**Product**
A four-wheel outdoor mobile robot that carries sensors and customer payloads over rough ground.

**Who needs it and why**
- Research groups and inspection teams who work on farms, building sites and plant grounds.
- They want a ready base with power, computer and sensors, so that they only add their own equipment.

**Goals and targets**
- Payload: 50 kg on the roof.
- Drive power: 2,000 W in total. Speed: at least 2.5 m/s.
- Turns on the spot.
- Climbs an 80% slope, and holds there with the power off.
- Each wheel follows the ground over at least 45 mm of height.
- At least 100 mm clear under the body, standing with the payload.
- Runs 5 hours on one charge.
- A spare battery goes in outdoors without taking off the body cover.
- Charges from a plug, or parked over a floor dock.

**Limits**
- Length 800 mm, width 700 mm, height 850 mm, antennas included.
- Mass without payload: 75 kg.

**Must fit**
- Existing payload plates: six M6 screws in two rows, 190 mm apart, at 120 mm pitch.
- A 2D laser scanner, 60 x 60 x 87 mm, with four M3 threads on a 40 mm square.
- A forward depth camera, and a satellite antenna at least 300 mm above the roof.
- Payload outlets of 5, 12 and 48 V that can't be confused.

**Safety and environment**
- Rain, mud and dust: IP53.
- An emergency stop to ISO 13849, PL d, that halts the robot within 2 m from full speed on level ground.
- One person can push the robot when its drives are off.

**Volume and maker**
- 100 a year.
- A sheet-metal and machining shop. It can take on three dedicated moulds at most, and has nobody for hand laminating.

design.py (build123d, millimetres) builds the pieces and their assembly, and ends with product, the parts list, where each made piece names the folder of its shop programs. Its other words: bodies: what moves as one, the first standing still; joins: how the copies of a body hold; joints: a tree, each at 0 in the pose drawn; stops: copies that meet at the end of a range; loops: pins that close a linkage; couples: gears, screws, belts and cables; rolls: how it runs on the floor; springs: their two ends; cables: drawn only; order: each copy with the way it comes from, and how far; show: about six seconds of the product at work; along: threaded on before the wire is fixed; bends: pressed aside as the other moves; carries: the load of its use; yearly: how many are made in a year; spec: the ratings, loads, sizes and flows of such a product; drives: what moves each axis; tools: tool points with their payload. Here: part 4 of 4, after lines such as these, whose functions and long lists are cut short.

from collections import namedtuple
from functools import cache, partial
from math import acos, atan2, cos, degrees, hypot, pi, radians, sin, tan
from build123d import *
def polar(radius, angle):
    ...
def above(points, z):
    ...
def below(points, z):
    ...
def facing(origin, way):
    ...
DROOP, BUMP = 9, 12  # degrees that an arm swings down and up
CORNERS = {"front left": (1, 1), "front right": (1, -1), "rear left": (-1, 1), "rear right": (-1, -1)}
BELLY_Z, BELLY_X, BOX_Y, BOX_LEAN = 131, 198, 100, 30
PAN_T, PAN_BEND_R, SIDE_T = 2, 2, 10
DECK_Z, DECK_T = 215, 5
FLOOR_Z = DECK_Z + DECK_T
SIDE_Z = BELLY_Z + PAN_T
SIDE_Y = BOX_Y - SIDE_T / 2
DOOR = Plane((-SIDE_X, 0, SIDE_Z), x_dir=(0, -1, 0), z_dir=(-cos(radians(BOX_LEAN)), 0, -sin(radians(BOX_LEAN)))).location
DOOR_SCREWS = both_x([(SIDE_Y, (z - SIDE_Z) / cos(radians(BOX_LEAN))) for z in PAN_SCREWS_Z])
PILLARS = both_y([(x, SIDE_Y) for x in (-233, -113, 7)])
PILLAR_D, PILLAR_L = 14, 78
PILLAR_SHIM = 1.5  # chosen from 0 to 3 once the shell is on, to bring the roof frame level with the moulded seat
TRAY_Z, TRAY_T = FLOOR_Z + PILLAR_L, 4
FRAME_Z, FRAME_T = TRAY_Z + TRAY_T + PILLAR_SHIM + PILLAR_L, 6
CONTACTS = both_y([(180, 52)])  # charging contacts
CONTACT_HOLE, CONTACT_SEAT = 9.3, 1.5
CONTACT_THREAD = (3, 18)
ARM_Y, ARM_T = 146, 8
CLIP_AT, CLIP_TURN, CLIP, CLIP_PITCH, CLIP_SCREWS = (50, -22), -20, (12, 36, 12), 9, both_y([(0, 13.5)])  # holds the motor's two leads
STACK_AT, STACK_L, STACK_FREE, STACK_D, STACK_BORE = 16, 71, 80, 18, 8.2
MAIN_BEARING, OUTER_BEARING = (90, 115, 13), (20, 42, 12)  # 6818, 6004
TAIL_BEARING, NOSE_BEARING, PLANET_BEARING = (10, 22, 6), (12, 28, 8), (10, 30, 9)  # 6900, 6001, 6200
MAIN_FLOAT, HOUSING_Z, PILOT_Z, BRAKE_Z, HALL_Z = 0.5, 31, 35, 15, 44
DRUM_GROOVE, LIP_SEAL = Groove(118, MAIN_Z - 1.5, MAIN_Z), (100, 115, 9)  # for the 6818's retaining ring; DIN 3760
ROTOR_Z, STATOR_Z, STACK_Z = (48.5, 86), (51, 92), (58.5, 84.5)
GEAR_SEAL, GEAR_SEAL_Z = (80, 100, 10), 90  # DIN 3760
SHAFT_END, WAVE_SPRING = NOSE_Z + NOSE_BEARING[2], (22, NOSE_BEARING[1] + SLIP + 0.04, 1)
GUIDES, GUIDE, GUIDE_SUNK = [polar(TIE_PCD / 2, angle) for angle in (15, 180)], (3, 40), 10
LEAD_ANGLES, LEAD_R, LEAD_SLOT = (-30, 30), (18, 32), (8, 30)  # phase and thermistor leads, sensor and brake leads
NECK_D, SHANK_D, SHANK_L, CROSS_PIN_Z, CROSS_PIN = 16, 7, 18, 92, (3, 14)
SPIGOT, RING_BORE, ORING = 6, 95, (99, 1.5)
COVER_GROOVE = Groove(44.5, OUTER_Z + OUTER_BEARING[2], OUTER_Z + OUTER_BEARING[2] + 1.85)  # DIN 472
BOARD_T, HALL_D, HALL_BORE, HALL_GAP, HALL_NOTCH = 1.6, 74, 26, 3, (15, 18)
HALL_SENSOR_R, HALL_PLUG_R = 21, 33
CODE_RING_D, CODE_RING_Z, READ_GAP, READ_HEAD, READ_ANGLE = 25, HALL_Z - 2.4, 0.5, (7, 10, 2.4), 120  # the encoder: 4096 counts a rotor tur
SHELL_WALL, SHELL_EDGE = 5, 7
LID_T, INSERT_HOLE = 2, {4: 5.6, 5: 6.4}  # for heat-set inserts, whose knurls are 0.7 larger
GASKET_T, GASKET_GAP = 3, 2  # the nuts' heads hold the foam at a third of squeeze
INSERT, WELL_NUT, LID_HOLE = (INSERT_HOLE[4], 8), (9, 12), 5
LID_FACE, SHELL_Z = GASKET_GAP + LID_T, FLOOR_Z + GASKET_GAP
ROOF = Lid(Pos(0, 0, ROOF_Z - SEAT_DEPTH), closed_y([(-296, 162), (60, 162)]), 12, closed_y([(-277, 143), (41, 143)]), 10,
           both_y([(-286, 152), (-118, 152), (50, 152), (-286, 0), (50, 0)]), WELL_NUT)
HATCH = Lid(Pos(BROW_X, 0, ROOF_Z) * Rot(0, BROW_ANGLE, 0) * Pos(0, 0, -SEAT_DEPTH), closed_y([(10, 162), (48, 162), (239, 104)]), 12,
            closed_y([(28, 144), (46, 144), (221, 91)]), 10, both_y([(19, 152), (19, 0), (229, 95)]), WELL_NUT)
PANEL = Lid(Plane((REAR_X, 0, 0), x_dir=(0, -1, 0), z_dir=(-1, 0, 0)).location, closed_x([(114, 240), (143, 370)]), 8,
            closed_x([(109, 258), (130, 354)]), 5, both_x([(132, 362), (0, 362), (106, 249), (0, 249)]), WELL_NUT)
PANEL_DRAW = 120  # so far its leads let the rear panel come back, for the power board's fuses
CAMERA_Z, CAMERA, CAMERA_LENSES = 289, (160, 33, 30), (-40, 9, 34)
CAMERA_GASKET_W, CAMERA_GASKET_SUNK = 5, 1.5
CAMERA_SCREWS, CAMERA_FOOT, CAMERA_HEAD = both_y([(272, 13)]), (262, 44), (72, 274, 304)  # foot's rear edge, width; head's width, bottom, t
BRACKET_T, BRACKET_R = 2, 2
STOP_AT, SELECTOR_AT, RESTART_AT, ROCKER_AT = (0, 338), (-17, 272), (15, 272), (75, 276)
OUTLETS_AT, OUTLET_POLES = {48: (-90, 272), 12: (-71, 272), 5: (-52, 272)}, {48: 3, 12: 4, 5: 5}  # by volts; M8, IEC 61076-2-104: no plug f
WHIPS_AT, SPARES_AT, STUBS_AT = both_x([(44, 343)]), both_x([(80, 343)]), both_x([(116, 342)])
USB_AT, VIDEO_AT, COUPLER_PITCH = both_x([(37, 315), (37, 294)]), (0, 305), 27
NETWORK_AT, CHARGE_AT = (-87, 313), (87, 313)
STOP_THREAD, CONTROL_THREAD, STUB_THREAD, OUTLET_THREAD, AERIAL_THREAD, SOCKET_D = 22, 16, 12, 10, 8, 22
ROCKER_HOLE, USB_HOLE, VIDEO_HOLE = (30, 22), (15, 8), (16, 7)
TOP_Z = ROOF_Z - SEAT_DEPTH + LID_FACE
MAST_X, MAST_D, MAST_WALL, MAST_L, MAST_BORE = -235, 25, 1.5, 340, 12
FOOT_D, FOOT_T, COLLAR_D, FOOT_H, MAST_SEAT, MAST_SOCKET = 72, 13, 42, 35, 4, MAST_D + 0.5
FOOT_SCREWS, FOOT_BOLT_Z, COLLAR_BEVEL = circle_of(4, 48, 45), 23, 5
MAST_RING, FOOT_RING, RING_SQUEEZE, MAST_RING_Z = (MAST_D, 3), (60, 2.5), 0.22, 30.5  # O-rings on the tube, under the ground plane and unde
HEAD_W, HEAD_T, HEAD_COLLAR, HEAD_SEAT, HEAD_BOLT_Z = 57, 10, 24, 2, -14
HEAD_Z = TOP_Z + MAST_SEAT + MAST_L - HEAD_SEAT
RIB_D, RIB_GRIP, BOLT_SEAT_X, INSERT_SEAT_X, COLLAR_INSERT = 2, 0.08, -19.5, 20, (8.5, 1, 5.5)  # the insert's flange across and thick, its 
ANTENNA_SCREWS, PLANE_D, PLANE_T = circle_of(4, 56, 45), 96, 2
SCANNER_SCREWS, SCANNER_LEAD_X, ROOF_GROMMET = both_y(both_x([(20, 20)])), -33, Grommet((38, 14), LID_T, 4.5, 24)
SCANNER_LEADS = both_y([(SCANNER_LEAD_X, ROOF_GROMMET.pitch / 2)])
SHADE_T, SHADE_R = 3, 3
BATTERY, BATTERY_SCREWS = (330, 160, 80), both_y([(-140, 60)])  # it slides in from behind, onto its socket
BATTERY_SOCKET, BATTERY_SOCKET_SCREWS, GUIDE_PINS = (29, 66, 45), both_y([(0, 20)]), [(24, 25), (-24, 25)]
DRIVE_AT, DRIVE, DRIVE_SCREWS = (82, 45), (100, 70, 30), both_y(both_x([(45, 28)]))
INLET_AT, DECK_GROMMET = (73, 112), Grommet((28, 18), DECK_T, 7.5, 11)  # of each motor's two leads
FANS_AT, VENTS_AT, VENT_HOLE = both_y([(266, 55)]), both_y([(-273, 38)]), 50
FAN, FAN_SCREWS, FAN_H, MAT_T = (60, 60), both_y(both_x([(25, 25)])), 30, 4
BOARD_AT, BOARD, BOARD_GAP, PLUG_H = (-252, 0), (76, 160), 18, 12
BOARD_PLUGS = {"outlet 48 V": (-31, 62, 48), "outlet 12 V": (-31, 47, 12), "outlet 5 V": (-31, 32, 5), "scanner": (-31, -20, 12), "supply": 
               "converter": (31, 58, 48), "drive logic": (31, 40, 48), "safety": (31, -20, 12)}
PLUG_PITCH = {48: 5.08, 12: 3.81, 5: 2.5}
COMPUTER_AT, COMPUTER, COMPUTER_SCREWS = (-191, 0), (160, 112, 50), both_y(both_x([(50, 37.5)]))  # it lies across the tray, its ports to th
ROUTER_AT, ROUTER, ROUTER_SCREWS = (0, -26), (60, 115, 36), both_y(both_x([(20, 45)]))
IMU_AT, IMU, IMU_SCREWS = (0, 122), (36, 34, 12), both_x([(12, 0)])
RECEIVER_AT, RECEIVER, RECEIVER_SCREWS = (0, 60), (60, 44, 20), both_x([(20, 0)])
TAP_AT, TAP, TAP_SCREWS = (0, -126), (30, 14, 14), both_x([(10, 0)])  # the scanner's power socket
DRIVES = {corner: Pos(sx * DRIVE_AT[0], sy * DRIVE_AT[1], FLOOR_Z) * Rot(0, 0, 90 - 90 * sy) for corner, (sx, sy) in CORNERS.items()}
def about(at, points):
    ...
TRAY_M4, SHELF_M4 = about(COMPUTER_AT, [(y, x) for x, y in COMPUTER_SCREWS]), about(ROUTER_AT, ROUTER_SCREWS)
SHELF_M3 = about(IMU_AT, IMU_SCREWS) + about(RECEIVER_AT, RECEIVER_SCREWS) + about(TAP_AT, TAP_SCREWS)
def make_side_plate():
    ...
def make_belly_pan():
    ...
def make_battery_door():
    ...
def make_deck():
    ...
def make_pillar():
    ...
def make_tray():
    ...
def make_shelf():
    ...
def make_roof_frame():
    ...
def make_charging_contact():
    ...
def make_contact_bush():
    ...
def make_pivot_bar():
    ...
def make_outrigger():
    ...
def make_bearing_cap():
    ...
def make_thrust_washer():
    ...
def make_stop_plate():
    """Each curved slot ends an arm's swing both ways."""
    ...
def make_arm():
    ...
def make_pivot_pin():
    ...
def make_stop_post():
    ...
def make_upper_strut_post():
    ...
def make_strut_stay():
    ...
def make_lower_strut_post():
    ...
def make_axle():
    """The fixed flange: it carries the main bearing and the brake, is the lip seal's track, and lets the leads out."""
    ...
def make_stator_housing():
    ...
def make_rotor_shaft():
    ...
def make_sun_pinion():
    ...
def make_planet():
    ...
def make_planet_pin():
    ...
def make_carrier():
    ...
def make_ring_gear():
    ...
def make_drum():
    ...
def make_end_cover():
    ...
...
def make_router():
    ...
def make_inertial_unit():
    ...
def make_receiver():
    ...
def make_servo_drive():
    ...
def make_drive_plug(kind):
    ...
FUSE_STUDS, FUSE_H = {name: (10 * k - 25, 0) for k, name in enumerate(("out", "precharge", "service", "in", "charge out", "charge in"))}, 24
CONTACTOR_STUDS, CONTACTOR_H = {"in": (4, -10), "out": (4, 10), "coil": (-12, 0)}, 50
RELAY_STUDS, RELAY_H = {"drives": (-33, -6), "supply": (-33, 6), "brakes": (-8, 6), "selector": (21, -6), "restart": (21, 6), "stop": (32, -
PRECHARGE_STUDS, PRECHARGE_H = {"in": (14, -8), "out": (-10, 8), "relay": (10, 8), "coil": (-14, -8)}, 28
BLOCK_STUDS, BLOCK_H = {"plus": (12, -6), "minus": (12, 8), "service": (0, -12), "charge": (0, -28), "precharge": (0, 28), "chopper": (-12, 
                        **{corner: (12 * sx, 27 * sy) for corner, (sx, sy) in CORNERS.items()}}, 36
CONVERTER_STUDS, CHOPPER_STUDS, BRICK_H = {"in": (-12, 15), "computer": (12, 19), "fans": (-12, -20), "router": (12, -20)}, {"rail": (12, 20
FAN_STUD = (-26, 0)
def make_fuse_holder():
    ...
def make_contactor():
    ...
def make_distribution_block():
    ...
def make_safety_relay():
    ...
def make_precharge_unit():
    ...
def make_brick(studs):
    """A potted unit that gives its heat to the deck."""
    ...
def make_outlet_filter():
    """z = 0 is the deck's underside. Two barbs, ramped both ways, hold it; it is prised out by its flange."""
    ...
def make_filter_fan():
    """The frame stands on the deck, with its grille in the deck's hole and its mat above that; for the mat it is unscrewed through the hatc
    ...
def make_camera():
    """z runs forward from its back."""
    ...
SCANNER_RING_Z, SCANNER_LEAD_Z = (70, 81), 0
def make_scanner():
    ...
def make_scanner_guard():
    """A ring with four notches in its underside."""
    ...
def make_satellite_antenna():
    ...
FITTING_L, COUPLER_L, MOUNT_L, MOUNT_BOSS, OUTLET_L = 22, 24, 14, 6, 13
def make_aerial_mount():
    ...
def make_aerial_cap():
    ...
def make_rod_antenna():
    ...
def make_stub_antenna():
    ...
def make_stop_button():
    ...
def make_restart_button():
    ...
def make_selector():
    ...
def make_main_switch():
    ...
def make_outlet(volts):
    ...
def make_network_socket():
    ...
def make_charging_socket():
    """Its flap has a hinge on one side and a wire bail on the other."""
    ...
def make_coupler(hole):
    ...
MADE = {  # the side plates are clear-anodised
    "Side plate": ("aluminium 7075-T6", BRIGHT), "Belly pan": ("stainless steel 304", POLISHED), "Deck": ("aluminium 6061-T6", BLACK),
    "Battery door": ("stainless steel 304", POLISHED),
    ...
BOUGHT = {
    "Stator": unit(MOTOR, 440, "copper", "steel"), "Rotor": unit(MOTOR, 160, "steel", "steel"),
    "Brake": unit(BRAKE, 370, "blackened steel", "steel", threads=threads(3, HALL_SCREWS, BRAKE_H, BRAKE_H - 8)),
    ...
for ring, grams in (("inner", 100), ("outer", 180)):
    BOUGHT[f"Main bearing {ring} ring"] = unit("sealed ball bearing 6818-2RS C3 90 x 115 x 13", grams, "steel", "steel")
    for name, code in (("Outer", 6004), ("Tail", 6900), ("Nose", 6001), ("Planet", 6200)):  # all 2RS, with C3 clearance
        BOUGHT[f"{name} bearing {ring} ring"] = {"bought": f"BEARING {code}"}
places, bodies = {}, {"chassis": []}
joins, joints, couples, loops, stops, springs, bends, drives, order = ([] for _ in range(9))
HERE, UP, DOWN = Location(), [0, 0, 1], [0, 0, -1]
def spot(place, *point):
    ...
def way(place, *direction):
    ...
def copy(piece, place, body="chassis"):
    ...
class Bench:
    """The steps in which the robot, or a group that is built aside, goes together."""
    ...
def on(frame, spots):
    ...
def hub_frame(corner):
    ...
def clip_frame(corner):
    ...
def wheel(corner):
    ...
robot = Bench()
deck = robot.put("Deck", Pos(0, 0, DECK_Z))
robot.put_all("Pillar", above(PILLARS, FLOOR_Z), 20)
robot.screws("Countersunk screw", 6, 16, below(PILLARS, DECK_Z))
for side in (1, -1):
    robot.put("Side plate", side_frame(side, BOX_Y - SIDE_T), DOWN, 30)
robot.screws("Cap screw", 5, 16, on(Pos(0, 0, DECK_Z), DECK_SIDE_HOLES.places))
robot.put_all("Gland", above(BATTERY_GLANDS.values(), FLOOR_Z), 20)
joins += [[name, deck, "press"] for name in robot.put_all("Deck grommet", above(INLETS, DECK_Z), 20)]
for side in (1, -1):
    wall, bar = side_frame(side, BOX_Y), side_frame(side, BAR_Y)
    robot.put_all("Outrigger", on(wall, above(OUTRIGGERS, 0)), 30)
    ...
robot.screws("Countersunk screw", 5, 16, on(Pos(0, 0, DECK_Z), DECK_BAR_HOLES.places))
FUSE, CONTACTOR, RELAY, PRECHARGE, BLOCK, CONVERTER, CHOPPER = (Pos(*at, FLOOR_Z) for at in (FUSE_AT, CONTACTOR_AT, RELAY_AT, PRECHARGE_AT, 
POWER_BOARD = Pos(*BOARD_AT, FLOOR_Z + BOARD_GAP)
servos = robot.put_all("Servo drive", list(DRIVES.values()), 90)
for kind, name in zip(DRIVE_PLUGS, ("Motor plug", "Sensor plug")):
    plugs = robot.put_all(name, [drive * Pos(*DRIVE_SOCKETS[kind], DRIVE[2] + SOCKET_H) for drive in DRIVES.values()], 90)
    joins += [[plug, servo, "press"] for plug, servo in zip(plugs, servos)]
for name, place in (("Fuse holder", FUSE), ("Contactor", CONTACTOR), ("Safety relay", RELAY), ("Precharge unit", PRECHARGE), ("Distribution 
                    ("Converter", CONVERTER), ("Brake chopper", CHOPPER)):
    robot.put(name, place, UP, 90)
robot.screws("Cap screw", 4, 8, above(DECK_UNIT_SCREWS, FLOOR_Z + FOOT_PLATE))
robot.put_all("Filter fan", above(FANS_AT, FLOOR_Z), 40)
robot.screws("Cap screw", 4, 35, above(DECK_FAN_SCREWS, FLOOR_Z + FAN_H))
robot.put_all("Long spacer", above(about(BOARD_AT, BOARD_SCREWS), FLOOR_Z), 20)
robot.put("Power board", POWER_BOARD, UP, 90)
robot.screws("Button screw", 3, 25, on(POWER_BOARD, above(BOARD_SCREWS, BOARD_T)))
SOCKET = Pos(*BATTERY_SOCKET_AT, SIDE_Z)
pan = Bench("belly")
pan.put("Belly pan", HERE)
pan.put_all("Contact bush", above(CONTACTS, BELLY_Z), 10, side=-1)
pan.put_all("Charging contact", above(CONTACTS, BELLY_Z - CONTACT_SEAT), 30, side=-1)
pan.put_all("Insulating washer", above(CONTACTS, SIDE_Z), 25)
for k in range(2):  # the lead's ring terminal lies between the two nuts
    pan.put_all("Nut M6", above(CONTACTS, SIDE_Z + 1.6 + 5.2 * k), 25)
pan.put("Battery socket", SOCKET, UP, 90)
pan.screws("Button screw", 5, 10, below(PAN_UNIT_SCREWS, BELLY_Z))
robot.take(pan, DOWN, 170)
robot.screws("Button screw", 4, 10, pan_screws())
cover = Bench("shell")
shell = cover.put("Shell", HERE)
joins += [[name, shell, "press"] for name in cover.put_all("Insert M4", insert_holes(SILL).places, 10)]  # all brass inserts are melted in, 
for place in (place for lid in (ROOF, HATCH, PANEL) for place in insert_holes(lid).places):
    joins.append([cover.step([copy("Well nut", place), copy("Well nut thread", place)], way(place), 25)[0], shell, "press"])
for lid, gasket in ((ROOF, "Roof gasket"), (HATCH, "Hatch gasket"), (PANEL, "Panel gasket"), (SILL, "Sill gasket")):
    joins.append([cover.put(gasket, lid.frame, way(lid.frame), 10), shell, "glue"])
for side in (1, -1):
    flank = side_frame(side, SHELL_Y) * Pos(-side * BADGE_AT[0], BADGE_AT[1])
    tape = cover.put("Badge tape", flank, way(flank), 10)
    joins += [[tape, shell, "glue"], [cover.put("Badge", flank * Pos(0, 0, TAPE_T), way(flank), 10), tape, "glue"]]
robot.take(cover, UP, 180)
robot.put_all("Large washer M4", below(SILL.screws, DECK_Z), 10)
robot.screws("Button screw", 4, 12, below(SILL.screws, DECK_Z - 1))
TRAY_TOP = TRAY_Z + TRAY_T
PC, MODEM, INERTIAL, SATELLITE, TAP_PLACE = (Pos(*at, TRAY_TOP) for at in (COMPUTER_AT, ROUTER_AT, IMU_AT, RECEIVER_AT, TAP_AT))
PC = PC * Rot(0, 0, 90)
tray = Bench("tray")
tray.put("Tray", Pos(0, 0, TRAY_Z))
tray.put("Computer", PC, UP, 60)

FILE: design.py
tray.screws("Button screw", 4, 12, below(TRAY_M4, TRAY_Z))
shelf = Bench("shelf")
shelf.put("Shelf", Pos(0, 0, TRAY_Z))
for name, place in (("Router", MODEM), ("Inertial unit", INERTIAL), ("Satellite receiver", SATELLITE), ("Scanner socket", TAP_PLACE)):
    shelf.put(name, place, UP, 60)
shelf.screws("Button screw", 4, 12, below(SHELF_M4, TRAY_Z))
shelf.screws("Button screw", 3, 10, below(SHELF_M3, TRAY_Z))
robot.put_all("Stud", above(PILLARS, TRAY_Z + (TRAY_T + PILLAR_SHIM - STUD_L) / 2), 30)
robot.take(tray, UP, 100)
robot.take(shelf, UP, 100)
robot.put_all("Pillar shim", above(PILLARS, TRAY_TOP), 20)
robot.put_all("Pillar", above(PILLARS, TRAY_TOP + PILLAR_SHIM), 90)

eye = Bench("camera")
eye.put("Camera bracket", HERE)
camera = eye.put("Depth camera", NOSE_FRAME * Pos(0, 0, -CAMERA[2]), [1, 0, 0], 15)
joins.append([eye.put("Camera gasket", NOSE_FRAME * Pos(0, 0, -CAMERA_GASKET_SUNK - CAMERA_GASKET_W), [1, 0, 0], 15), camera, "glue"])
eye.screws("Button screw", 3, 8, CAMERA_BACK_SCREWS)
robot.take(eye, path=[[-48, 0, 0], [0, 0, 170]])
robot.screws("Button screw", 4, 8, above(CAMERA_SCREWS, FLOOR_Z + BRACKET_T))


def screw_down(lid):
    robot.put_all("Sealing washer M4", on(lid.frame, above(lid.screws, LID_FACE)), 10)
    robot.screws("Button screw", 4, 20, on(lid.frame, above(lid.screws, LID_FACE + 1)), lock="")


PANEL_FACE = PANEL.frame * Pos(0, 0, LID_FACE)
outside, inside = (lambda points, z=0: on(PANEL_FACE, above(points, z))), (lambda points: on(PANEL_FACE, below(points, -LID_T)))
panel = Bench("rear panel")
sheet = panel.put("Rear panel", PANEL.frame * Pos(0, 0, GASKET_GAP))
for name, points, nut in (("Stop button", [STOP_AT], "Lock ring M22"), ("Selector", [SELECTOR_AT], "Lock ring M16"), ("Restart button", [RESTART_AT], "Lock ring M16"),
                          *((f"Outlet {volts} V", [at], "Lock ring M10") for volts, at in OUTLETS_AT.items()), ("Stub antenna", STUBS_AT, "Thin nut M12")):
    panel.put_all(name, outside(points), 40)
    panel.put_all(nut, inside(points), 30)
joins.append([panel.put_all("Main switch", outside([ROCKER_AT]), 30)[0], sheet, "snap"])
panel.put_all("Network socket", outside([NETWORK_AT]), 30)
panel.put_all("Charging socket", outside([CHARGE_AT]), 30)
panel.screws("Button screw", 3, 10, outside(FLANGE_SCREWS, 3))
panel.put_all("Lock nut M3", inside(FLANGE_SCREWS), 25)

panel.put_all("USB socket", outside(USB_AT), 25, side=-1)
panel.put_all("Video socket", outside([VIDEO_AT]), 25, side=-1)
panel.put_all("Aerial mount", outside(WHIPS_AT + SPARES_AT), 25, side=-1)
panel.screws("Button screw", 3, 8, outside(COUPLER_SCREWS))
panel.put_all("Rod antenna", outside(WHIPS_AT), 15)
panel.put_all("Aerial cap", outside(SPARES_AT), 15)
robot.take(panel, way(PANEL.frame), PANEL_DRAW)
screw_down(PANEL)

MAST, HEAD, SCANNER_AT = Pos(MAST_X, 0, TOP_Z), Pos(MAST_X, 0, HEAD_Z), Pos(0, 0, TOP_Z + SHADE_T)
on_collar = lambda frame, z, x: frame * facing((x, 0, z), (x, 0, 0))
head = Bench("mast head")
top = head.put("Mast head", HEAD)
joins.append([head.put_all("Insert M5", [on_collar(HEAD, HEAD_BOLT_Z, INSERT_SEAT_X)], 15)[0], top, "press"])
head.put("Mast ring", HEAD * Pos(0, 0, HEAD_T - ring_groove(MAST_RING)[0] / 2), UP, 10)
head.put("Ground plane", HEAD * Pos(0, 0, HEAD_T), UP, 10)
head.put("Satellite antenna", HEAD * Pos(0, 0, HEAD_T + PLANE_T), UP, 10)
head.screws("Cap screw", 3, 12, on(HEAD, below(ANTENNA_SCREWS, 4)))
mast = Bench("mast")
foot = mast.put("Mast foot", MAST)
joins += [[name, foot, "press"] for name in mast.put_all("Long insert", on(MAST, below(FOOT_SCREWS, 0)), 10) + mast.put_all("Insert M5", [on_collar(MAST, FOOT_BOLT_Z, INSERT_SEAT_X)], 15)]
mast.put("Mast ring", MAST * Pos(0, 0, MAST_RING_Z - (ring_groove(MAST_RING)[1] - MAST_RING[1]) / 2), UP, 25)  # the tube pushes it to its groove's lower side
mast.put("Foot ring", MAST * Pos(0, 0, ring_groove(FOOT_RING)[0] / 2), DOWN, 15)
pole = mast.put("Mast tube", MAST * Pos(0, 0, MAST_SEAT), UP, 40)
mast.take(head, UP, 30)
joins += [[pole, foot, "press"], [pole, top, "press"]]
for frame, z in ((MAST, FOOT_BOLT_Z), (HEAD, HEAD_BOLT_Z)):
    mast.put_all("Sealing washer M5", [on_collar(frame, z, BOLT_SEAT_X)], 10)
    mast.screws("Button screw", 5, 40, [on_collar(frame, z, BOLT_SEAT_X - 1)])
roof = Bench("roof")
plate = roof.put("Roof plate", ROOF.frame * Pos(0, 0, GASKET_GAP))
joins.append([roof.put("Grommet", Pos(SCANNER_LEAD_X, 0, TOP_Z - LID_T) * Rot(0, 0, 90), UP, 15), plate, "press"])
roof.take(mast, UP, 20)
roof.put("Roof frame", Pos(0, 0, FRAME_Z), DOWN, 20)
roof.screws("Button screw", 4, 16, below(about((MAST_X, 0), FOOT_SCREWS), FRAME_Z))
lookout = Bench("scanner")
lookout.put("Scanner bracket", Pos(0, 0, TOP_Z))
lookout.step([copy("Scanner", SCANNER_AT), copy("Scanner guard", SCANNER_AT)], [1, 0, 0], 90)
roof.take(lookout, UP, 20)
roof.put_all("Sealing washer M3", below(SCANNER_SCREWS, TOP_Z - LID_T), 10)
roof.screws("Button screw", 3, 12, below(SCANNER_SCREWS, TOP_Z - LID_T - 1))
robot.take(roof, UP, 40)
screw_down(ROOF)
robot.put_all("Sealing washer M6", above(PILLARS, TOP_Z), 10)
robot.screws("Button screw", 6, 20, above(PILLARS, TOP_Z + 1))

robot.put("Hatch", HATCH.frame * Pos(0, 0, GASKET_GAP), way(HATCH.frame), 20)
screw_down(HATCH)

joins += [[name, deck, "snap"] for name in robot.put_all("Outlet filter", above(VENTS_AT, DECK_Z), 20, side=-1)]

wheels = [wheel(corner) for corner in CORNERS]

# The battery goes in last. Drawn back off its socket, it leaves the robot dead.
robot.put("Battery", Pos(0, 0, SIDE_Z), [-1, 0, 0], 550)
robot.screws("Button screw", 5, 10, below(BATTERY_SCREWS, BELLY_Z))
robot.put("Battery door", DOOR, way(DOOR), 20)
robot.screws("Button screw", 4, 10, on(DOOR, above(DOOR_SCREWS, PAN_T)))
order += robot.steps


# ================================================================ cables

# Rails
#   48 V, 15 Ah: battery and its socket, 50 A fuse, contactor, distribution block, four drives (12 A rated, 30 A peak in the phases; each is
#     set to draw 12 A at most from the rail). Wires of 10 mm2 to the block; from it two of 6 mm2 to each drive, and two to the brake chopper,
#     which holds the rail under 59 V when a full or cold pack takes no charge (20 A in a laden stop).
#   Precharge, 2 A fuse, 2.5 mm2: it fills the drives' 4 mF through 47 ohm, and passes the coil's feed only when they are at 90 %, after 0.5 s.
#     Its wire to the block is 6 mm2, since the 50 A fuse stands behind that end.
#   Charging, 20 A fuse: two wires of 4 mm2 from the rear socket, or the two belly contacts, through the battery's protection board; both are dead without a charger.
#   48 V service, 10 A fuse: main switch, power board; from there the converter (2.2 A), the drives' logic and brakes (1.2 A) and the battery outlet (1.5 A).
#   12 V, 8 A, from the converter: computer, router and the two fans. The computer's USB ports give 5 V to the camera, inertial unit and satellite receiver.
#   12 V, 2.3 A, from the power board: scanner 0.7 A, safety relay with the coils 0.8 A, outlet 0.8 A. 5 V, 1.5 A, from it: outlet.
# Drives, brakes and sensors
#   Each stator and its thermistor: its own servo drive, by the black cable (3 x 2.5 mm2 and a thin pair, 30 A), which has a plug at the hub and one at the drive.
#     The drive takes back the current from 110 C in the winding: 20 N m is there for half an hour, 10 N m all day.
#   Each Hall board and encoder (5 V) and brake (48 V, 0.25 A to lift, half that to hold): the same drive, by the grey cable (9 cores) and its two plugs.
#   The drives: one chain, with the computer's CAN and, from the safety relay, their logic supply, the brakes' supply, both torque-off channels and quick stop.
#   Scanner, camera, inertial unit, receiver: the computer's USB ports. Router: its LAN port.
#   Stop button: its two contacts are the safety relay's two channels. Stop category 1: the relay's prompt contact makes the drives ramp down at
#     0.35 g and tell the computer; 1 s later its delayed contacts open both torque-off channels, the coils and the brakes' supply, and the brakes close.
#     The restart button acts on release, and only if the contactor's mirror contact has closed again.
#   Selector: it springs back to the middle. Left starts the computer. Right is the safety relay's hold-to-run input: while it is held, the torque is off
#     and the stop button is out, the relay lifts the brakes, so that the robot can be pushed (on the charger, if the pack is flat).
#     The brakes get their 48 V through the relay alone: letting go, or the stop button, always closes them.

cables = []
RED, GREY, DARK = "red rubber", "grey rubber", "black rubber"
BEND = 3.6  # diameters
LOW_LANE, LANE, THIN_LANE = TRAY_Z - 18, TRAY_Z - 12, TRAY_Z - 5  # heights of the runs under tray and shelf
MOTOR_LANE, LOOP_LANE, AERIAL_LANE = TRAY_TOP + 4, TRAY_TOP + 50, TRAY_TOP + 58
BOW_Y, PILLAR_LANE = (165, 177), -SIDE_Y - 10  # the rear panel's leads lie in bows over the rear wheel wells; the long ones are tied to the right pillars


def cable(d, finish, *route, arm=None, on_arm=0):
    """Along the route's corners, rounded. The first on_arm of them move with that arm."""
    points = [Vector(*point) for point in route]
    legs = [b - a for a, b in zip(points, points[1:])]
    ways = [leg.normalized() for leg in legs]
    turns = [0, *(tan(radians(u.get_angle(v) / 2)) for u, v in zip(ways, ways[1:])), 0]
    radii = [min(BEND * d, leg.length / (a + b or 1e-9)) for leg, a, b in zip(legs, turns, turns[1:])]
    back = [0, *(turn * min(a, b) for turn, a, b in zip(turns[1:], radii, radii[1:])), 0]
    through = []
    for k, along in enumerate(ways):
        ends = [(k, points[k] + along * back[k]), (k + 1, points[k + 1] - along * back[k + 1])]
        if (ends[1][1] - ends[0][1]).length < d / 2:
            ends = [ends[k == len(ways) - 1]]
        through += [[arm if corner < on_arm else "chassis", [round(v, 2) for v in point], [round(v, 4) for v in along]] for corner, point in ends]
    cables.append({"d": d, "finish": finish, "through": through})


def lane(z, *points):
    return [(x, y, z) for x, y, *_ in points]


def arch(d, finish, start, end, z, *via):
    """From one upright terminal to another, at that height."""
    cable(d, finish, start, *lane(z, start, *via, end), end)


def port(frame, size, ports, name):
    end, y, z = ports[name]
    return Vector(spot(frame, end * (size[0] / 2 + PORT), y, z))


def ahead(point, x):
    return Vector(*point) + Vector(x, 0, 0)


def bow(start, x, y, z, turn, climb=None):
    """The corners of a service loop: forward to x, out to y at the height z, which it has reached at climb, and forward again to turn."""
    return [start, (x, *start[1:]), *([] if climb is None else [(x, climb, z)]), (x, y, z), (turn, y, z)]


computer, router = (partial(port, *unit_) for unit_ in ((PC, COMPUTER, COMPUTER_PORTS), (MODEM, ROUTER, ROUTER_PORTS)))
battery, fuse, contactor, relay, precharge, bus, converter, chopper = ({name: spot(frame, *at, high) for name, at in studs.items()} for frame, studs, high in (
    (SOCKET, SOCKET_STUDS, BATTERY_SOCKET[2]), (FUSE, FUSE_STUDS, FUSE_H), (CONTACTOR, CONTACTOR_STUDS, CONTACTOR_H), (RELAY, RELAY_STUDS, RELAY_H),
    (PRECHARGE, PRECHARGE_STUDS, PRECHARGE_H), (BLOCK, BLOCK_STUDS, BLOCK_H), (CONVERTER, CONVERTER_STUDS, BRICK_H), (CHOPPER, CHOPPER_STUDS, BRICK_H)))
plug = {name: spot(POWER_BOARD, x, y, BOARD_T + PLUG_H) for name, (x, y, _) in BOARD_PLUGS.items()}
socket = lambda corner, x, y: (CORNERS[corner][0] * (DRIVE_AT[0] + x), CORNERS[corner][1] * (DRIVE_AT[1] + y), FLOOR_Z + DRIVE[2] + SOCKET_H)
fitting = lambda at, length=FITTING_L, across=0: spot(PANEL_FACE, at[0] + across, at[1], -length)
beside = lambda point, y: Vector(*point) + Vector(0, y, 0)

for corner, (sx, sy) in CORNERS.items():
    arm, hub, clip = f"{corner} arm", hub_frame(corner), clip_frame(corner)
    for kind, angle, way_, d, finish in zip(DRIVE_PLUGS, LEAD_ANGLES, (1, -1), (DECK_GROMMET.bore, 6.5), (DARK, GREY)):
        u, v = polar(LEAD_R[0], angle)
        mouth, bend = (spot(hub, u - ELBOW_L - further, v, -ARM_T - ELBOW_H) for further in (0, 20))
        held = [spot(clip, x, way_ * CLIP_PITCH / 2, CLIP[2] / 2) for x in (24, -18)]
        inlet = (sx * INLET_AT[0] + sy * way_ * DECK_GROMMET.pitch / 2, sy * INLET_AT[1])
        end = spot(DRIVES[corner], *DRIVE_SOCKETS[kind], DRIVE[2] + SOCKET_H + DRIVE_PLUG_H)
        cable(d, finish, mouth, bend, *held, *lane(held[1][2] + 6, inlet), *lane(MOTOR_LANE, inlet, end), end, arm=arm, on_arm=4)
    rear = -ARM_T - HUB_SOCKET[0]
    inside_hub = lambda angle, across, *points: [spot(hub * Rot(0, 0, angle), r, across, z) for r, z in points]
    for d, finish, across, out in ((2.6, RED, -2.65, 0), (2.6, DARK, 0, 0), (2.6, GREY, 2.65, 0), (1.2, RED, 0, 2.2)):
        near, far = (r + out for r in LEAD_R)
        cable(d, finish, *inside_hub(LEAD_ANGLES[0], across, (near, rear), (near, 7.5 - out), (far, 11.5 - out), (far, PILOT_Z)), arm=arm, on_arm=4)
    cable(2.8, GREY, *inside_hub(LEAD_ANGLES[1], 0, (LEAD_R[0] + 1.5, rear), (LEAD_R[0] + 1.5, 7.5), (HALL_PLUG_R, 11.5), (HALL_PLUG_R, HALL_Z)), arm=arm, on_arm=4)
    cable(1.8, DARK, *inside_hub(LEAD_ANGLES[1], 0, (LEAD_R[0] - 1.5, rear), (LEAD_R[0] - 1.5, 7), (22, 12), (22, BRAKE_Z)), arm=arm, on_arm=4)
    for y, finish in ((2.2, RED), (-2.2, DARK)):
        arch(4.3, finish, beside(bus[corner], y), beside(socket(corner, *DRIVE_SOCKETS["supply"]), y), LOW_LANE)

# Battery, fuses, contactor, chopper and charging.
arch(6, RED, battery["plus"], fuse["in"], LANE)
arch(6, DARK, battery["minus"], bus["minus"], LANE - 2)
arch(6, RED, fuse["out"], contactor["in"], LANE + 3)
cable(6, RED, contactor["out"], *lane(LANE + 3, contactor["out"], (130, contactor["out"][1])), *lane(LANE - 2, (90, -6), bus["plus"]), bus["plus"])
for y, finish in ((2.2, RED), (-2.2, DARK)):
    arch(4.3, finish, beside(bus["chopper"], y), beside(chopper["rail"], y), LOW_LANE)
arch(2.6, RED, fuse["precharge"], precharge["in"], THIN_LANE + 2)
arch(4.3, RED, precharge["out"], bus["precharge"], LANE, (110, 34))
arch(3.5, RED, fuse["charge out"], battery["charge"], LANE, (196, -20))
for (x, y), finish in zip(CONTACTS, (RED, DARK)):
    cable(4, finish, (x, y, BELLY_Z - CONTACT_SEAT + CONTACT_THREAD[1]), *lane(SIDE_Z + 32, (x, y), (x, y / abs(y) * BATTERY_SOCKET[1] / 2)))

# From the rear panel forward, one above the other: charging, the service feed and the stop circuit.
for k, (d, finish, start, x, climb, end) in enumerate(((3.5, DARK, fitting(CHARGE_AT, across=-3), -288, None, bus["charge"]),
                                                       (3, RED, fitting(ROCKER_AT, across=5), -281, -100, fuse["service"]),
                                                       (3.5, RED, fitting(CHARGE_AT, across=3), -294, None, fuse["charge in"]),
                                                       (3, GREY, fitting(RESTART_AT), -277, -RESTART_AT[0], relay["restart"]),
                                                       (3, GREY, fitting(SELECTOR_AT, across=4), -277, -SELECTOR_AT[0] - 4, relay["selector"]),
                                                       (4, GREY, fitting(STOP_AT), -277, None, relay["stop"]))):
    z = TRAY_TOP + 11 + 4 * k
    onward = [*lane(z, (-50, PILLAR_LANE)), *lane(LANE + 1, (-50, -75), end)] if end == bus["charge"] else lane(z, (100, PILLAR_LANE), end)
    cable(d, finish, *bow(start, x, -BOW_Y[1], z, -190, climb), (-190, PILLAR_LANE, z), *onward, end)

# What the power board and the converter supply. The short leads from the rear panel are folded over the board.
supply = [spot(Pos(*plug["supply"]), 0, side * PLUG_PITCH[48] / 2, 0) for side in (-1, 1)]
arch(3, DARK, bus["service"], supply[1], LANE, (-200, -40), (-260, -40))
for start, end, d, finish in ((fitting(ROCKER_AT, across=-5), supply[0], 3, RED), *((fitting(at, OUTLET_L), plug[f"outlet {volts} V"], 3.5, DARK) for volts, at in OUTLETS_AT.items())):
    cable(d, finish, start, (-298, *start[1:]), *lane(LANE + 3, (-276, start[1]), (-228, (start[1] + end[1]) / 2)), *lane(end[2] + 13, (-228, end[1]), end), end)
arch(4.5, DARK, plug["converter"], converter["in"], LOW_LANE - 6)
for d, name, y, end in ((3.5, "drive logic", -3, relay["brakes"]), (3.5, "safety", -9, relay["supply"])):
    cable(d, DARK, plug[name], *lane(THIN_LANE, plug[name], (-200, y), (40, y)), *lane(THIN_LANE + 8, (100, y), end), end)
start = computer("power")
cable(4.5, DARK, start, (start.X, 120, start.Z), *lane(LANE, (start.X, 120), converter["computer"]), converter["computer"])
start = router("power")
cable(3.2, DARK, start, ahead(start, -16), *lane(LANE, ahead(start, -16), (-130, start.Y), converter["router"]), converter["router"])
fans = [(x + FAN_STUD[0], y + FAN_STUD[1], FLOOR_Z + FAN_H) for x, y in FANS_AT]
cable(3, DARK, converter["fans"], *lane(THIN_LANE, converter["fans"], (-150, 14), (40, 14)), *lane(THIN_LANE + 8, (100, 14), fans[0]), fans[0])
arch(3, DARK, beside(fans[0], -4), fans[1], FLOOR_Z + FAN_H + 14)

# What the safety relay switches.
arch(4.5, GREY, relay["drives"], socket("front right", *DRIVE_SOCKETS["logic"]), LANE + 2)
arch(4, GREY, relay["coil"], precharge["relay"], THIN_LANE, (relay["coil"][0], precharge["relay"][1]))
arch(4, GREY, precharge["coil"], contactor["coil"], THIN_LANE + 2)

# Signals.
inner, outer = DRIVE_SOCKETS["can 2"], DRIVE_SOCKETS["can 1"]
start, end = computer("can"), socket("rear left", *inner)
cable(4, GREY, start, (start.X, 120, start.Z), *lane(LANE, (start.X, 120), (-145, 30), end), end)
for end in ("rear", "front"):
    arch(4, GREY, socket(f"{end} left", *outer), socket(f"{end} right", *outer), LOW_LANE - 7)
arch(4, GREY, socket("rear right", *inner), socket("front right", *inner), LOW_LANE - 7, (0, -17))
for d, finish, start, x, y, climb, name in ((4.5, DARK, fitting(USB_AT[2], COUPLER_L), -262, -BOW_Y[0], -120, "usb 1"), (4.5, DARK, fitting(USB_AT[3], COUPLER_L), -262, BOW_Y[0], 120, "usb 2"),
                                            (4.5, DARK, fitting(USB_AT[0], COUPLER_L), -270, -BOW_Y[0], None, "usb 3"), (4.5, DARK, fitting(USB_AT[1], COUPLER_L), -270, BOW_Y[0], None, "usb 4"),
                                            (4.5, DARK, fitting(VIDEO_AT, COUPLER_L), -255, BOW_Y[0], None, "video"), (5, GREY, fitting(NETWORK_AT), -288, BOW_Y[1], None, "network"),
                                            (3, GREY, fitting(SELECTOR_AT, across=-4), -293, BOW_Y[1], 4 - SELECTOR_AT[0], "on")):
    end = computer(name)
    cable(d, finish, *bow(start, x, y, end.Z, end.X, climb), end)
for d, finish, start, y, end in ((5, GREY, computer("router"), -126, router("network")), (3.5, DARK, computer("receiver"), 112, port(SATELLITE, RECEIVER, RECEIVER_PORTS, "data"))):
    cable(d, finish, start, *lane(start.Z, (start.X, y), (end.X - 20, y), (end.X - 20, y / abs(y) * SIDE_Y)), ahead(end, -20), end)
start, end = computer("imu"), port(INERTIAL, IMU, IMU_PORTS, "data")
cable(3.5, DARK, start, *lane(start.Z, (start.X, end.Y), (-80, end.Y)), ahead(end, -20), end)
start, end = computer("camera"), (CAMERA_BACK, 0, CAMERA_Z)
cable(4.5, DARK, start, *lane(start.Z, (start.X, 146), (60, 146), (200, 20)), ahead(end, -40), end)

# The scanner's leads and the mast's lie in loops, so that the roof lifts far enough to unplug them.
power_lead, data_lead = (spot(SCANNER_AT, *at, SCANNER_LEAD_Z) for at in SCANNER_LEADS)
end = computer("scanner")
cable(ROOF_GROMMET.bore, DARK, data_lead, *lane(LOOP_LANE, data_lead, (25, data_lead[1]), (25, -50), (-70, -50), (-70, -116)), (end.X, -116, end.Z), end)
tap = (*TAP_AT, TRAY_TOP + TAP[2])
arch(ROOF_GROMMET.bore, DARK, power_lead, tap, LOOP_LANE, (50, power_lead[1]), (50, tap[1]))
tail = (TAP_AT[0] - TAP[0] / 2, TAP_AT[1], TRAY_TOP + 11)
cable(3, DARK, tail, ahead(tail, -30), *lane(THIN_LANE, ahead(tail, -30), (-62, -90), (-62, -28), (-250, -28), plug["scanner"]), plug["scanner"])

# Aerial leads. The mast's passes beside the two cross bolts.
for at, aerial in zip((WHIPS_AT[0], STUBS_AT[0], WHIPS_AT[1], STUBS_AT[1]), ROUTER_AERIALS):
    whip, side, end = at in WHIPS_AT, -1 if at[0] > 0 else 1, spot(MODEM, *aerial, ROUTER[2] + 4)
    z = AERIAL_LANE if whip else AERIAL_LANE + 4
    cable(3, DARK, *bow(fitting(at, MOUNT_L if whip else 12), -290 if whip else -300, side * BOW_Y[1], z, -200), *lane(z, (-200, end[1]), end), end)
start, end = spot(HEAD, 0, (MAST_BORE - 3.6) / 2, HEAD_T + PLANE_T), spot(SATELLITE, *RECEIVER_AERIAL, RECEIVER[2] + 4)
arch(3, DARK, start, end, AERIAL_LANE + 10, (-160, -70), (-110, end[1]))


def copies(piece, shape):
    return [place * shape for place in places[piece]]


if __name__ == "__main__":
    assembly = Compound(children=[
        *copies("Side plate", make_side_plate()),  # Side plate
        *copies("Belly pan", make_belly_pan()),  # Belly pan
        *copies("Battery door", make_battery_door()),  # Battery door
        *copies("Deck", make_deck()),  # Deck
        *copies("Pillar", make_pillar()),  # Pillar
        *copies("Tray", make_tray()),  # Tray
        *copies("Shelf", make_shelf()),  # Shelf
        *copies("Roof frame", make_roof_frame()),  # Roof frame
        *copies("Charging contact", make_charging_contact()),  # Charging contact
        *copies("Contact bush", make_contact_bush()),  # Contact bush
        *copies("Pivot bar", make_pivot_bar()),  # Pivot bar
        *copies("Outrigger", make_outrigger()),  # Outrigger
        *copies("Bearing cap", make_bearing_cap()),  # Bearing cap
        *copies("Stop plate", make_stop_plate()),  # Stop plate
        *copies("Arm", make_arm()),  # Arm
        *copies("Pivot pin", make_pivot_pin()),  # Pivot pin
        *copies("Thrust washer", make_thrust_washer()),  # Thrust washer
        *copies("Stop post", make_stop_post()),  # Stop post
        *copies("Upper strut post", make_upper_strut_post()),  # Upper strut post
        *copies("Strut stay", make_strut_stay()),  # Strut stay
        *copies("Lower strut post", make_lower_strut_post()),  # Lower strut post
        *copies("Axle", make_axle()),  # Axle
        *copies("Stator housing", make_stator_housing()),  # Stator housing
        *copies("Rotor shaft", make_rotor_shaft()),  # Rotor shaft
        *copies("Sun pinion", make_sun_pinion()),  # Sun pinion
        *copies("Planet", make_planet()),  # Planet
        *copies("Planet pin", make_planet_pin()),  # Planet pin
        *copies("Carrier", make_carrier()),  # Carrier
        *copies("Ring gear", make_ring_gear()),  # Ring gear
        *copies("Drum", make_drum()),  # Drum
        *copies("End cover", make_end_cover()),  # End cover
        *copies("Hall board", make_hall_board()),  # Hall board
        *copies("Power board", make_power_board()),  # Power board
        *copies("Tyre", make_tyre()),  # Tyre
        *copies("Tyre core", make_tyre_core()),  # Tyre core
        *copies("Rim", make_rim()),  # Rim
        *copies("Wheel hub", make_wheel_hub()),  # Wheel hub
        *copies("Wheel cover", make_wheel_cover()),  # Wheel cover
        *copies("Bead ring", make_bead_ring()),  # Bead ring
        *copies("Shell", make_shell()),  # Shell
        *copies("Roof plate", make_roof_plate()),  # Roof plate
        *copies("Hatch", make_hatch()),  # Hatch
        *copies("Rear panel", make_rear_panel()),  # Rear panel
        *copies("Badge", make_badge()),  # Badge
        *copies("Badge tape", make_badge_tape()),  # Badge tape
        *copies("Roof gasket", make_roof_gasket()),  # Roof gasket
        *copies("Hatch gasket", make_hatch_gasket()),  # Hatch gasket
        *copies("Panel gasket", make_panel_gasket()),  # Panel gasket

        *copies("Sill gasket", make_sill_gasket()),  # Sill gasket
        *copies("Camera gasket", make_camera_gasket()),  # Camera gasket
        *copies("Camera bracket", make_camera_bracket()),  # Camera bracket
        *copies("Scanner bracket", make_scanner_bracket()),  # Scanner bracket
        *copies("Mast foot", make_mast_foot()),  # Mast foot
        *copies("Mast head", make_mast_head()),  # Mast head
        *copies("Mast tube", make_mast_tube()),  # Mast tube
        *copies("Ground plane", make_ground_plane()),  # Ground plane
        *copies("Stator", make_stator()),  # Stator
        *copies("Rotor", make_rotor()),  # Rotor
        *copies("Brake", make_brake()),  # Brake
        *copies("Brake disc", make_brake_disc()),  # Brake disc
        *copies("Code ring", make_sleeve(NECK_D + 0.04, CODE_RING_D, ROTOR_Z[0], CODE_RING_Z)),  # Code ring
        *copies("Read head", make_read_head()),  # Read head
        *copies("Lip seal", make_lip_seal(*LIP_SEAL)),  # Lip seal
        *copies("Gear seal", make_lip_seal(*GEAR_SEAL)),  # Gear seal
        *copies("Retaining ring", make_retaining_ring(DRUM_GROOVE, 4, 14)),  # Retaining ring
        *copies("Circlip", make_retaining_ring(COVER_GROOVE, 4.1, 10)),  # Circlip
        *copies("Strut tube", make_strut_tube()),  # Strut tube
        *copies("Strut rod", make_strut_rod()),  # Strut rod
        *copies("Strut spring", make_sleeve(STACK_BORE, STACK_D, STACK_L)),  # Strut spring
        *copies("Strut bush", make_strut_bush()),  # Strut bush
        *copies("Buffer", make_buffer()),  # Buffer
        *copies("Bump stop", make_bump_stop()),  # Bump stop
        *copies("Shoulder screw", make_shoulder_screw()),  # Shoulder screw
        *copies("Cable clip", make_cable_clip()),  # Cable clip
        *copies("Elbow", make_elbow()),  # Elbow
        *copies("Sensor elbow", make_elbow()),  # Sensor elbow
        *copies("Motor socket", make_hub_socket()),  # Motor socket
        *copies("Sensor socket", make_hub_socket()),  # Sensor socket
        *copies("Stator socket", make_stator_socket()),  # Stator socket
        *copies("Motor plug", make_drive_plug("phases")),  # Motor plug
        *copies("Sensor plug", make_drive_plug("sensors")),  # Sensor plug
        *copies("Battery", make_battery()),  # Battery
        *copies("Battery socket", make_battery_socket()),  # Battery socket
        *copies("Servo drive", make_servo_drive()),  # Servo drive
        *copies("Fuse holder", make_fuse_holder()),  # Fuse holder
        *copies("Contactor", make_contactor()),  # Contactor
        *copies("Distribution block", make_distribution_block()),  # Distribution block
        *copies("Converter", make_brick(CONVERTER_STUDS)),  # Converter
        *copies("Brake chopper", make_brick(CHOPPER_STUDS)),  # Brake chopper
        *copies("Safety relay", make_safety_relay()),  # Safety relay
        *copies("Precharge unit", make_precharge_unit()),  # Precharge unit
        *copies("Filter fan", make_filter_fan()),  # Filter fan
        *copies("Outlet filter", make_outlet_filter()),  # Outlet filter
        *copies("Scanner socket", make_scanner_socket()),  # Scanner socket
        *copies("Computer", make_computer()),  # Computer
        *copies("Router", make_router()),  # Router
        *copies("Inertial unit", make_inertial_unit()),  # Inertial unit
        *copies("Satellite receiver", make_receiver()),  # Satellite receiver
        *copies("Depth camera", make_camera()),  # Depth camera
        *copies("Scanner", make_scanner()),  # Scanner
        *copies("Scanner guard", make_scanner_guard()),  # Scanner guard
        *copies("Satellite antenna", make_satellite_antenna()),  # Satellite antenna
        *copies("Rod antenna", make_rod_antenna()),  # Rod antenna
        *copies("Aerial mount", make_aerial_mount()),  # Aerial mount
        *copies("Aerial cap", make_aerial_cap()),  # Aerial cap
        *copies("Stub antenna", make_stub_antenna()),  # Stub antenna
        *copies("Stop button", make_stop_button()),  # Stop button
        *copies("Restart button", make_restart_button()),  # Restart button
        *copies("Selector", make_selector()),  # Selector
        *copies("Main switch", make_main_switch()),  # Main switch
        *copies("Outlet 48 V", make_outlet(48)),  # Outlet 48 V
        *copies("Outlet 12 V", make_outlet(12)),  # Outlet 12 V
        *copies("Outlet 5 V", make_outlet(5)),  # Outlet 5 V
        *copies("Network socket", make_network_socket()),  # Network socket
        *copies("Charging socket", make_charging_socket()),  # Charging socket
        *copies("USB socket", make_coupler(USB_HOLE)),  # USB socket
        *copies("Video socket", make_coupler(VIDEO_HOLE)),  # Video socket
        *copies("Lock ring M22", make_nut(STOP_THREAD, 26, 4)),  # Lock ring M22
        *copies("Lock ring M16", make_nut(CONTROL_THREAD, 19, 4)),  # Lock ring M16
        *copies("Lock ring M10", make_nut(OUTLET_THREAD, 13, 4)),  # Lock ring M10
        *copies("Thin nut M16", make_nut(16, 24, 8)),  # Thin nut M16
        *copies("Thin nut M12", make_nut(12, 18, 6)),  # Thin nut M12
        *copies("Nut M6", make_nut(6, 10, 5.2)),  # Nut M6
        *copies("Lock nut M3", make_nut(3, 5.5, 4)),  # Lock nut M3
        *copies("Washer M16", make_sleeve(17, 30, 3)),  # Washer M16
        *copies("Washer M12", make_sleeve(13, 24, 2.5)),  # Washer M12
        *copies("Washer M10", make_sleeve(10.5, 20, 2)),  # Washer M10
        *copies("Large washer M8", make_sleeve(8.4, 24, 2)),  # Large washer M8
        *copies("Large washer M6", make_sleeve(6.4, 18, 1.6)),  # Large washer M6
        *copies("Large washer M4", make_sleeve(4.3, 12, 1)),  # Large washer M4
        *copies("Sealing washer M6", make_sleeve(6.7, 11, 1)),  # Sealing washer M6
        *copies("Sealing washer M5", make_sleeve(5.3, 10, 1)),  # Sealing washer M5
        *copies("Sealing washer M4", make_sleeve(4.3, 9, 1)),  # Sealing washer M4
        *copies("Sealing washer M3", make_sleeve(3.6, 7.5, 1)),  # Sealing washer M3
        *copies("Pillar shim", make_sleeve(6.4, PILLAR_D, PILLAR_SHIM)),  # Pillar shim
        *copies("Insulating washer", make_sleeve(6.4, 18, 1.6)),  # Insulating washer
        *copies("Stud", make_stud()),  # Stud
        *copies("Shim", make_sleeve(10, 16, 1)),  # Shim
        *copies("Short spacer", make_sleeve(3.2, 6, HALL_GAP)),  # Short spacer
        *copies("Long spacer", make_sleeve(3.2, 6, BOARD_GAP)),  # Long spacer
        *copies("Pivot bush", make_pivot_bush()),  # Pivot bush
        *copies("Spring pin", make_spring_pin()),  # Spring pin
        *copies("Wave spring", make_sleeve(*WAVE_SPRING)),  # Wave spring
        *copies("Grommet", make_grommet(ROOF_GROMMET)),  # Grommet
        *copies("Deck grommet", make_grommet(DECK_GROMMET)),  # Deck grommet
        *copies("Well nut", make_well_nut()),  # Well nut
        *copies("Well nut thread", make_sleeve(4, WELL_NUT_CORE, *WELL_NUT_THREAD)),  # Well nut thread
        *copies("Insert M4", make_headed_insert(4, INSERT[1], GASKET_GAP, SHELL_WALL)),  # Insert M4
        *copies("Long insert", make_insert(4, 8)),  # Long insert
        *copies("Insert M5", make_headed_insert(5, *COLLAR_INSERT)),  # Insert M5
        *copies("Dowel", make_dowel(3, 8)),  # Dowel
        *copies("Guide dowel", make_dowel(*GUIDE)),  # Guide dowel
        *copies("O ring", make_o_ring(*ORING)),  # O ring
        *copies("Mast ring", make_o_ring(*MAST_RING)),  # Mast ring
        *copies("Foot ring", make_o_ring(*FOOT_RING)),  # Foot ring
        *copies("Gland", make_gland()),  # Gland
        *copies("Main bearing inner ring", make_inner_ring(*MAIN_BEARING)),  # Main bearing inner ring
        *copies("Outer bearing inner ring", make_inner_ring(*OUTER_BEARING)),  # Outer bearing inner ring
        *copies("Tail bearing inner ring", make_inner_ring(*TAIL_BEARING)),  # Tail bearing inner ring
        *copies("Nose bearing inner ring", make_inner_ring(*NOSE_BEARING)),  # Nose bearing inner ring
        *copies("Planet bearing inner ring", make_inner_ring(*PLANET_BEARING)),  # Planet bearing inner ring
        *copies("Main bearing outer ring", make_outer_ring(*MAIN_BEARING)),  # Main bearing outer ring
        *copies("Outer bearing outer ring", make_outer_ring(*OUTER_BEARING)),  # Outer bearing outer ring
        *copies("Tail bearing outer ring", make_outer_ring(*TAIL_BEARING)),  # Tail bearing outer ring
        *copies("Nose bearing outer ring", make_outer_ring(*NOSE_BEARING)),  # Nose bearing outer ring
        *copies("Planet bearing outer ring", make_outer_ring(*PLANET_BEARING)),  # Planet bearing outer ring
        *copies("Black screw M4x20", make_cap_screw(4, 20)),  # Black screw M4x20
        *copies("Black screw M5x16", make_cap_screw(5, 16)),  # Black screw M5x16
        *copies("Black screw M6x12", make_cap_screw(6, 12)),  # Black screw M6x12
        *copies("Black screw M8x80", make_cap_screw(8, 80)),  # Black screw M8x80
        *copies("Button screw M3x8", make_button_screw(3, 8)),  # Button screw M3x8
        *copies("Button screw M3x10", make_button_screw(3, 10)),  # Button screw M3x10
        *copies("Button screw M3x12", make_button_screw(3, 12)),  # Button screw M3x12
        *copies("Button screw M3x25", make_button_screw(3, 25)),  # Button screw M3x25
        *copies("Button screw M4x8", make_button_screw(4, 8)),  # Button screw M4x8
        *copies("Button screw M4x10", make_button_screw(4, 10)),  # Button screw M4x10
        *copies("Button screw M4x12", make_button_screw(4, 12)),  # Button screw M4x12
        *copies("Button screw M4x16", make_button_screw(4, 16)),  # Button screw M4x16
        *copies("Button screw M4x20", make_button_screw(4, 20)),  # Button screw M4x20
        *copies("Button screw M5x10", make_button_screw(5, 10)),  # Button screw M5x10
        *copies("Button screw M5x40", make_button_screw(5, 40)),  # Button screw M5x40
        *copies("Button screw M6x20", make_button_screw(6, 20)),  # Button screw M6x20
        *copies("Button screw M8x12", make_button_screw(8, 12)),  # Button screw M8x12
        *copies("Button screw M10x30", make_button_screw(10, 30)),  # Button screw M10x30
        *copies("Cap screw M3x10", make_cap_screw(3, 10)),  # Cap screw M3x10
        *copies("Cap screw M3x12", make_cap_screw(3, 12)),  # Cap screw M3x12
        *copies("Cap screw M3x30", make_cap_screw(3, 30)),  # Cap screw M3x30
        *copies("Cap screw M4x8", make_cap_screw(4, 8)),  # Cap screw M4x8
        *copies("Cap screw M4x12", make_cap_screw(4, 12)),  # Cap screw M4x12
        *copies("Cap screw M4x30", make_cap_screw(4, 30)),  # Cap screw M4x30
        *copies("Cap screw M4x35", make_cap_screw(4, 35)),  # Cap screw M4x35
        *copies("Cap screw M5x16", make_cap_screw(5, 16)),  # Cap screw M5x16
        *copies("Cap screw M8x25", make_cap_screw(8, 25)),  # Cap screw M8x25
        *copies("Countersunk screw M5x16", make_countersunk_screw(5, 16)),  # Countersunk screw M5x16
        *copies("Countersunk screw M5x30", make_countersunk_screw(5, 30)),  # Countersunk screw M5x30
        *copies("Countersunk screw M6x16", make_countersunk_screw(6, 16)),  # Countersunk screw M6x16
        *copies("Hexagon bolt M5x20", make_hexagon_bolt(5, 20)),  # Hexagon bolt M5x20
    ])

product = {
    "name": "RB-Summit outdoor mobile robot",
    "yearly": 100,
    "pieces": {**{name: {"folder": name.lower().replace(" ", "_"), "material": material, "finish": finish} for name, (material, finish) in MADE.items()}, **BOUGHT},
    "bodies": bodies,
    "joins": joins,
    "joints": joints,
    "stops": stops,
    "loops": loops,
    "springs": springs,
    "bends": bends,
    "couples": couples,
    "drives": drives,
    "rolls": {"along": [1, 0, 0], "wheels": wheels},
    "tools": [{"on": "Roof plate-1", "at": [PILLARS[2][0], 0, TOP_Z], "payload_kg": 50}],
    "carries": [{"on": ["Roof plate-1"], "newtons": 490}],
    "cables": cables,
    "order": order,
    "show": [{"move": {"roll": 500}, "seconds": 1.5},
             {"move": {"front left arm": BUMP, "front right arm": BUMP, "roll": 620}, "seconds": 0.7},
             {"move": {"front left arm": 0, "front right arm": 0, "roll": 950}, "seconds": 0.9},
             {"move": {"rear left arm": BUMP, "rear right arm": BUMP, "roll": 1080}, "seconds": 0.7},
             {"move": {"rear left arm": 0, "rear right arm": 0, "roll": 1300}, "seconds": 0.7},
             {"move": {"roll": 0}, "seconds": 2}],
    "spec": {"size": [722, 614, 766], "grams": 65000, "volts": 48, "watts": 2000, "run_hours": 5, "ip": 53},  # 614 over the wheel covers
}
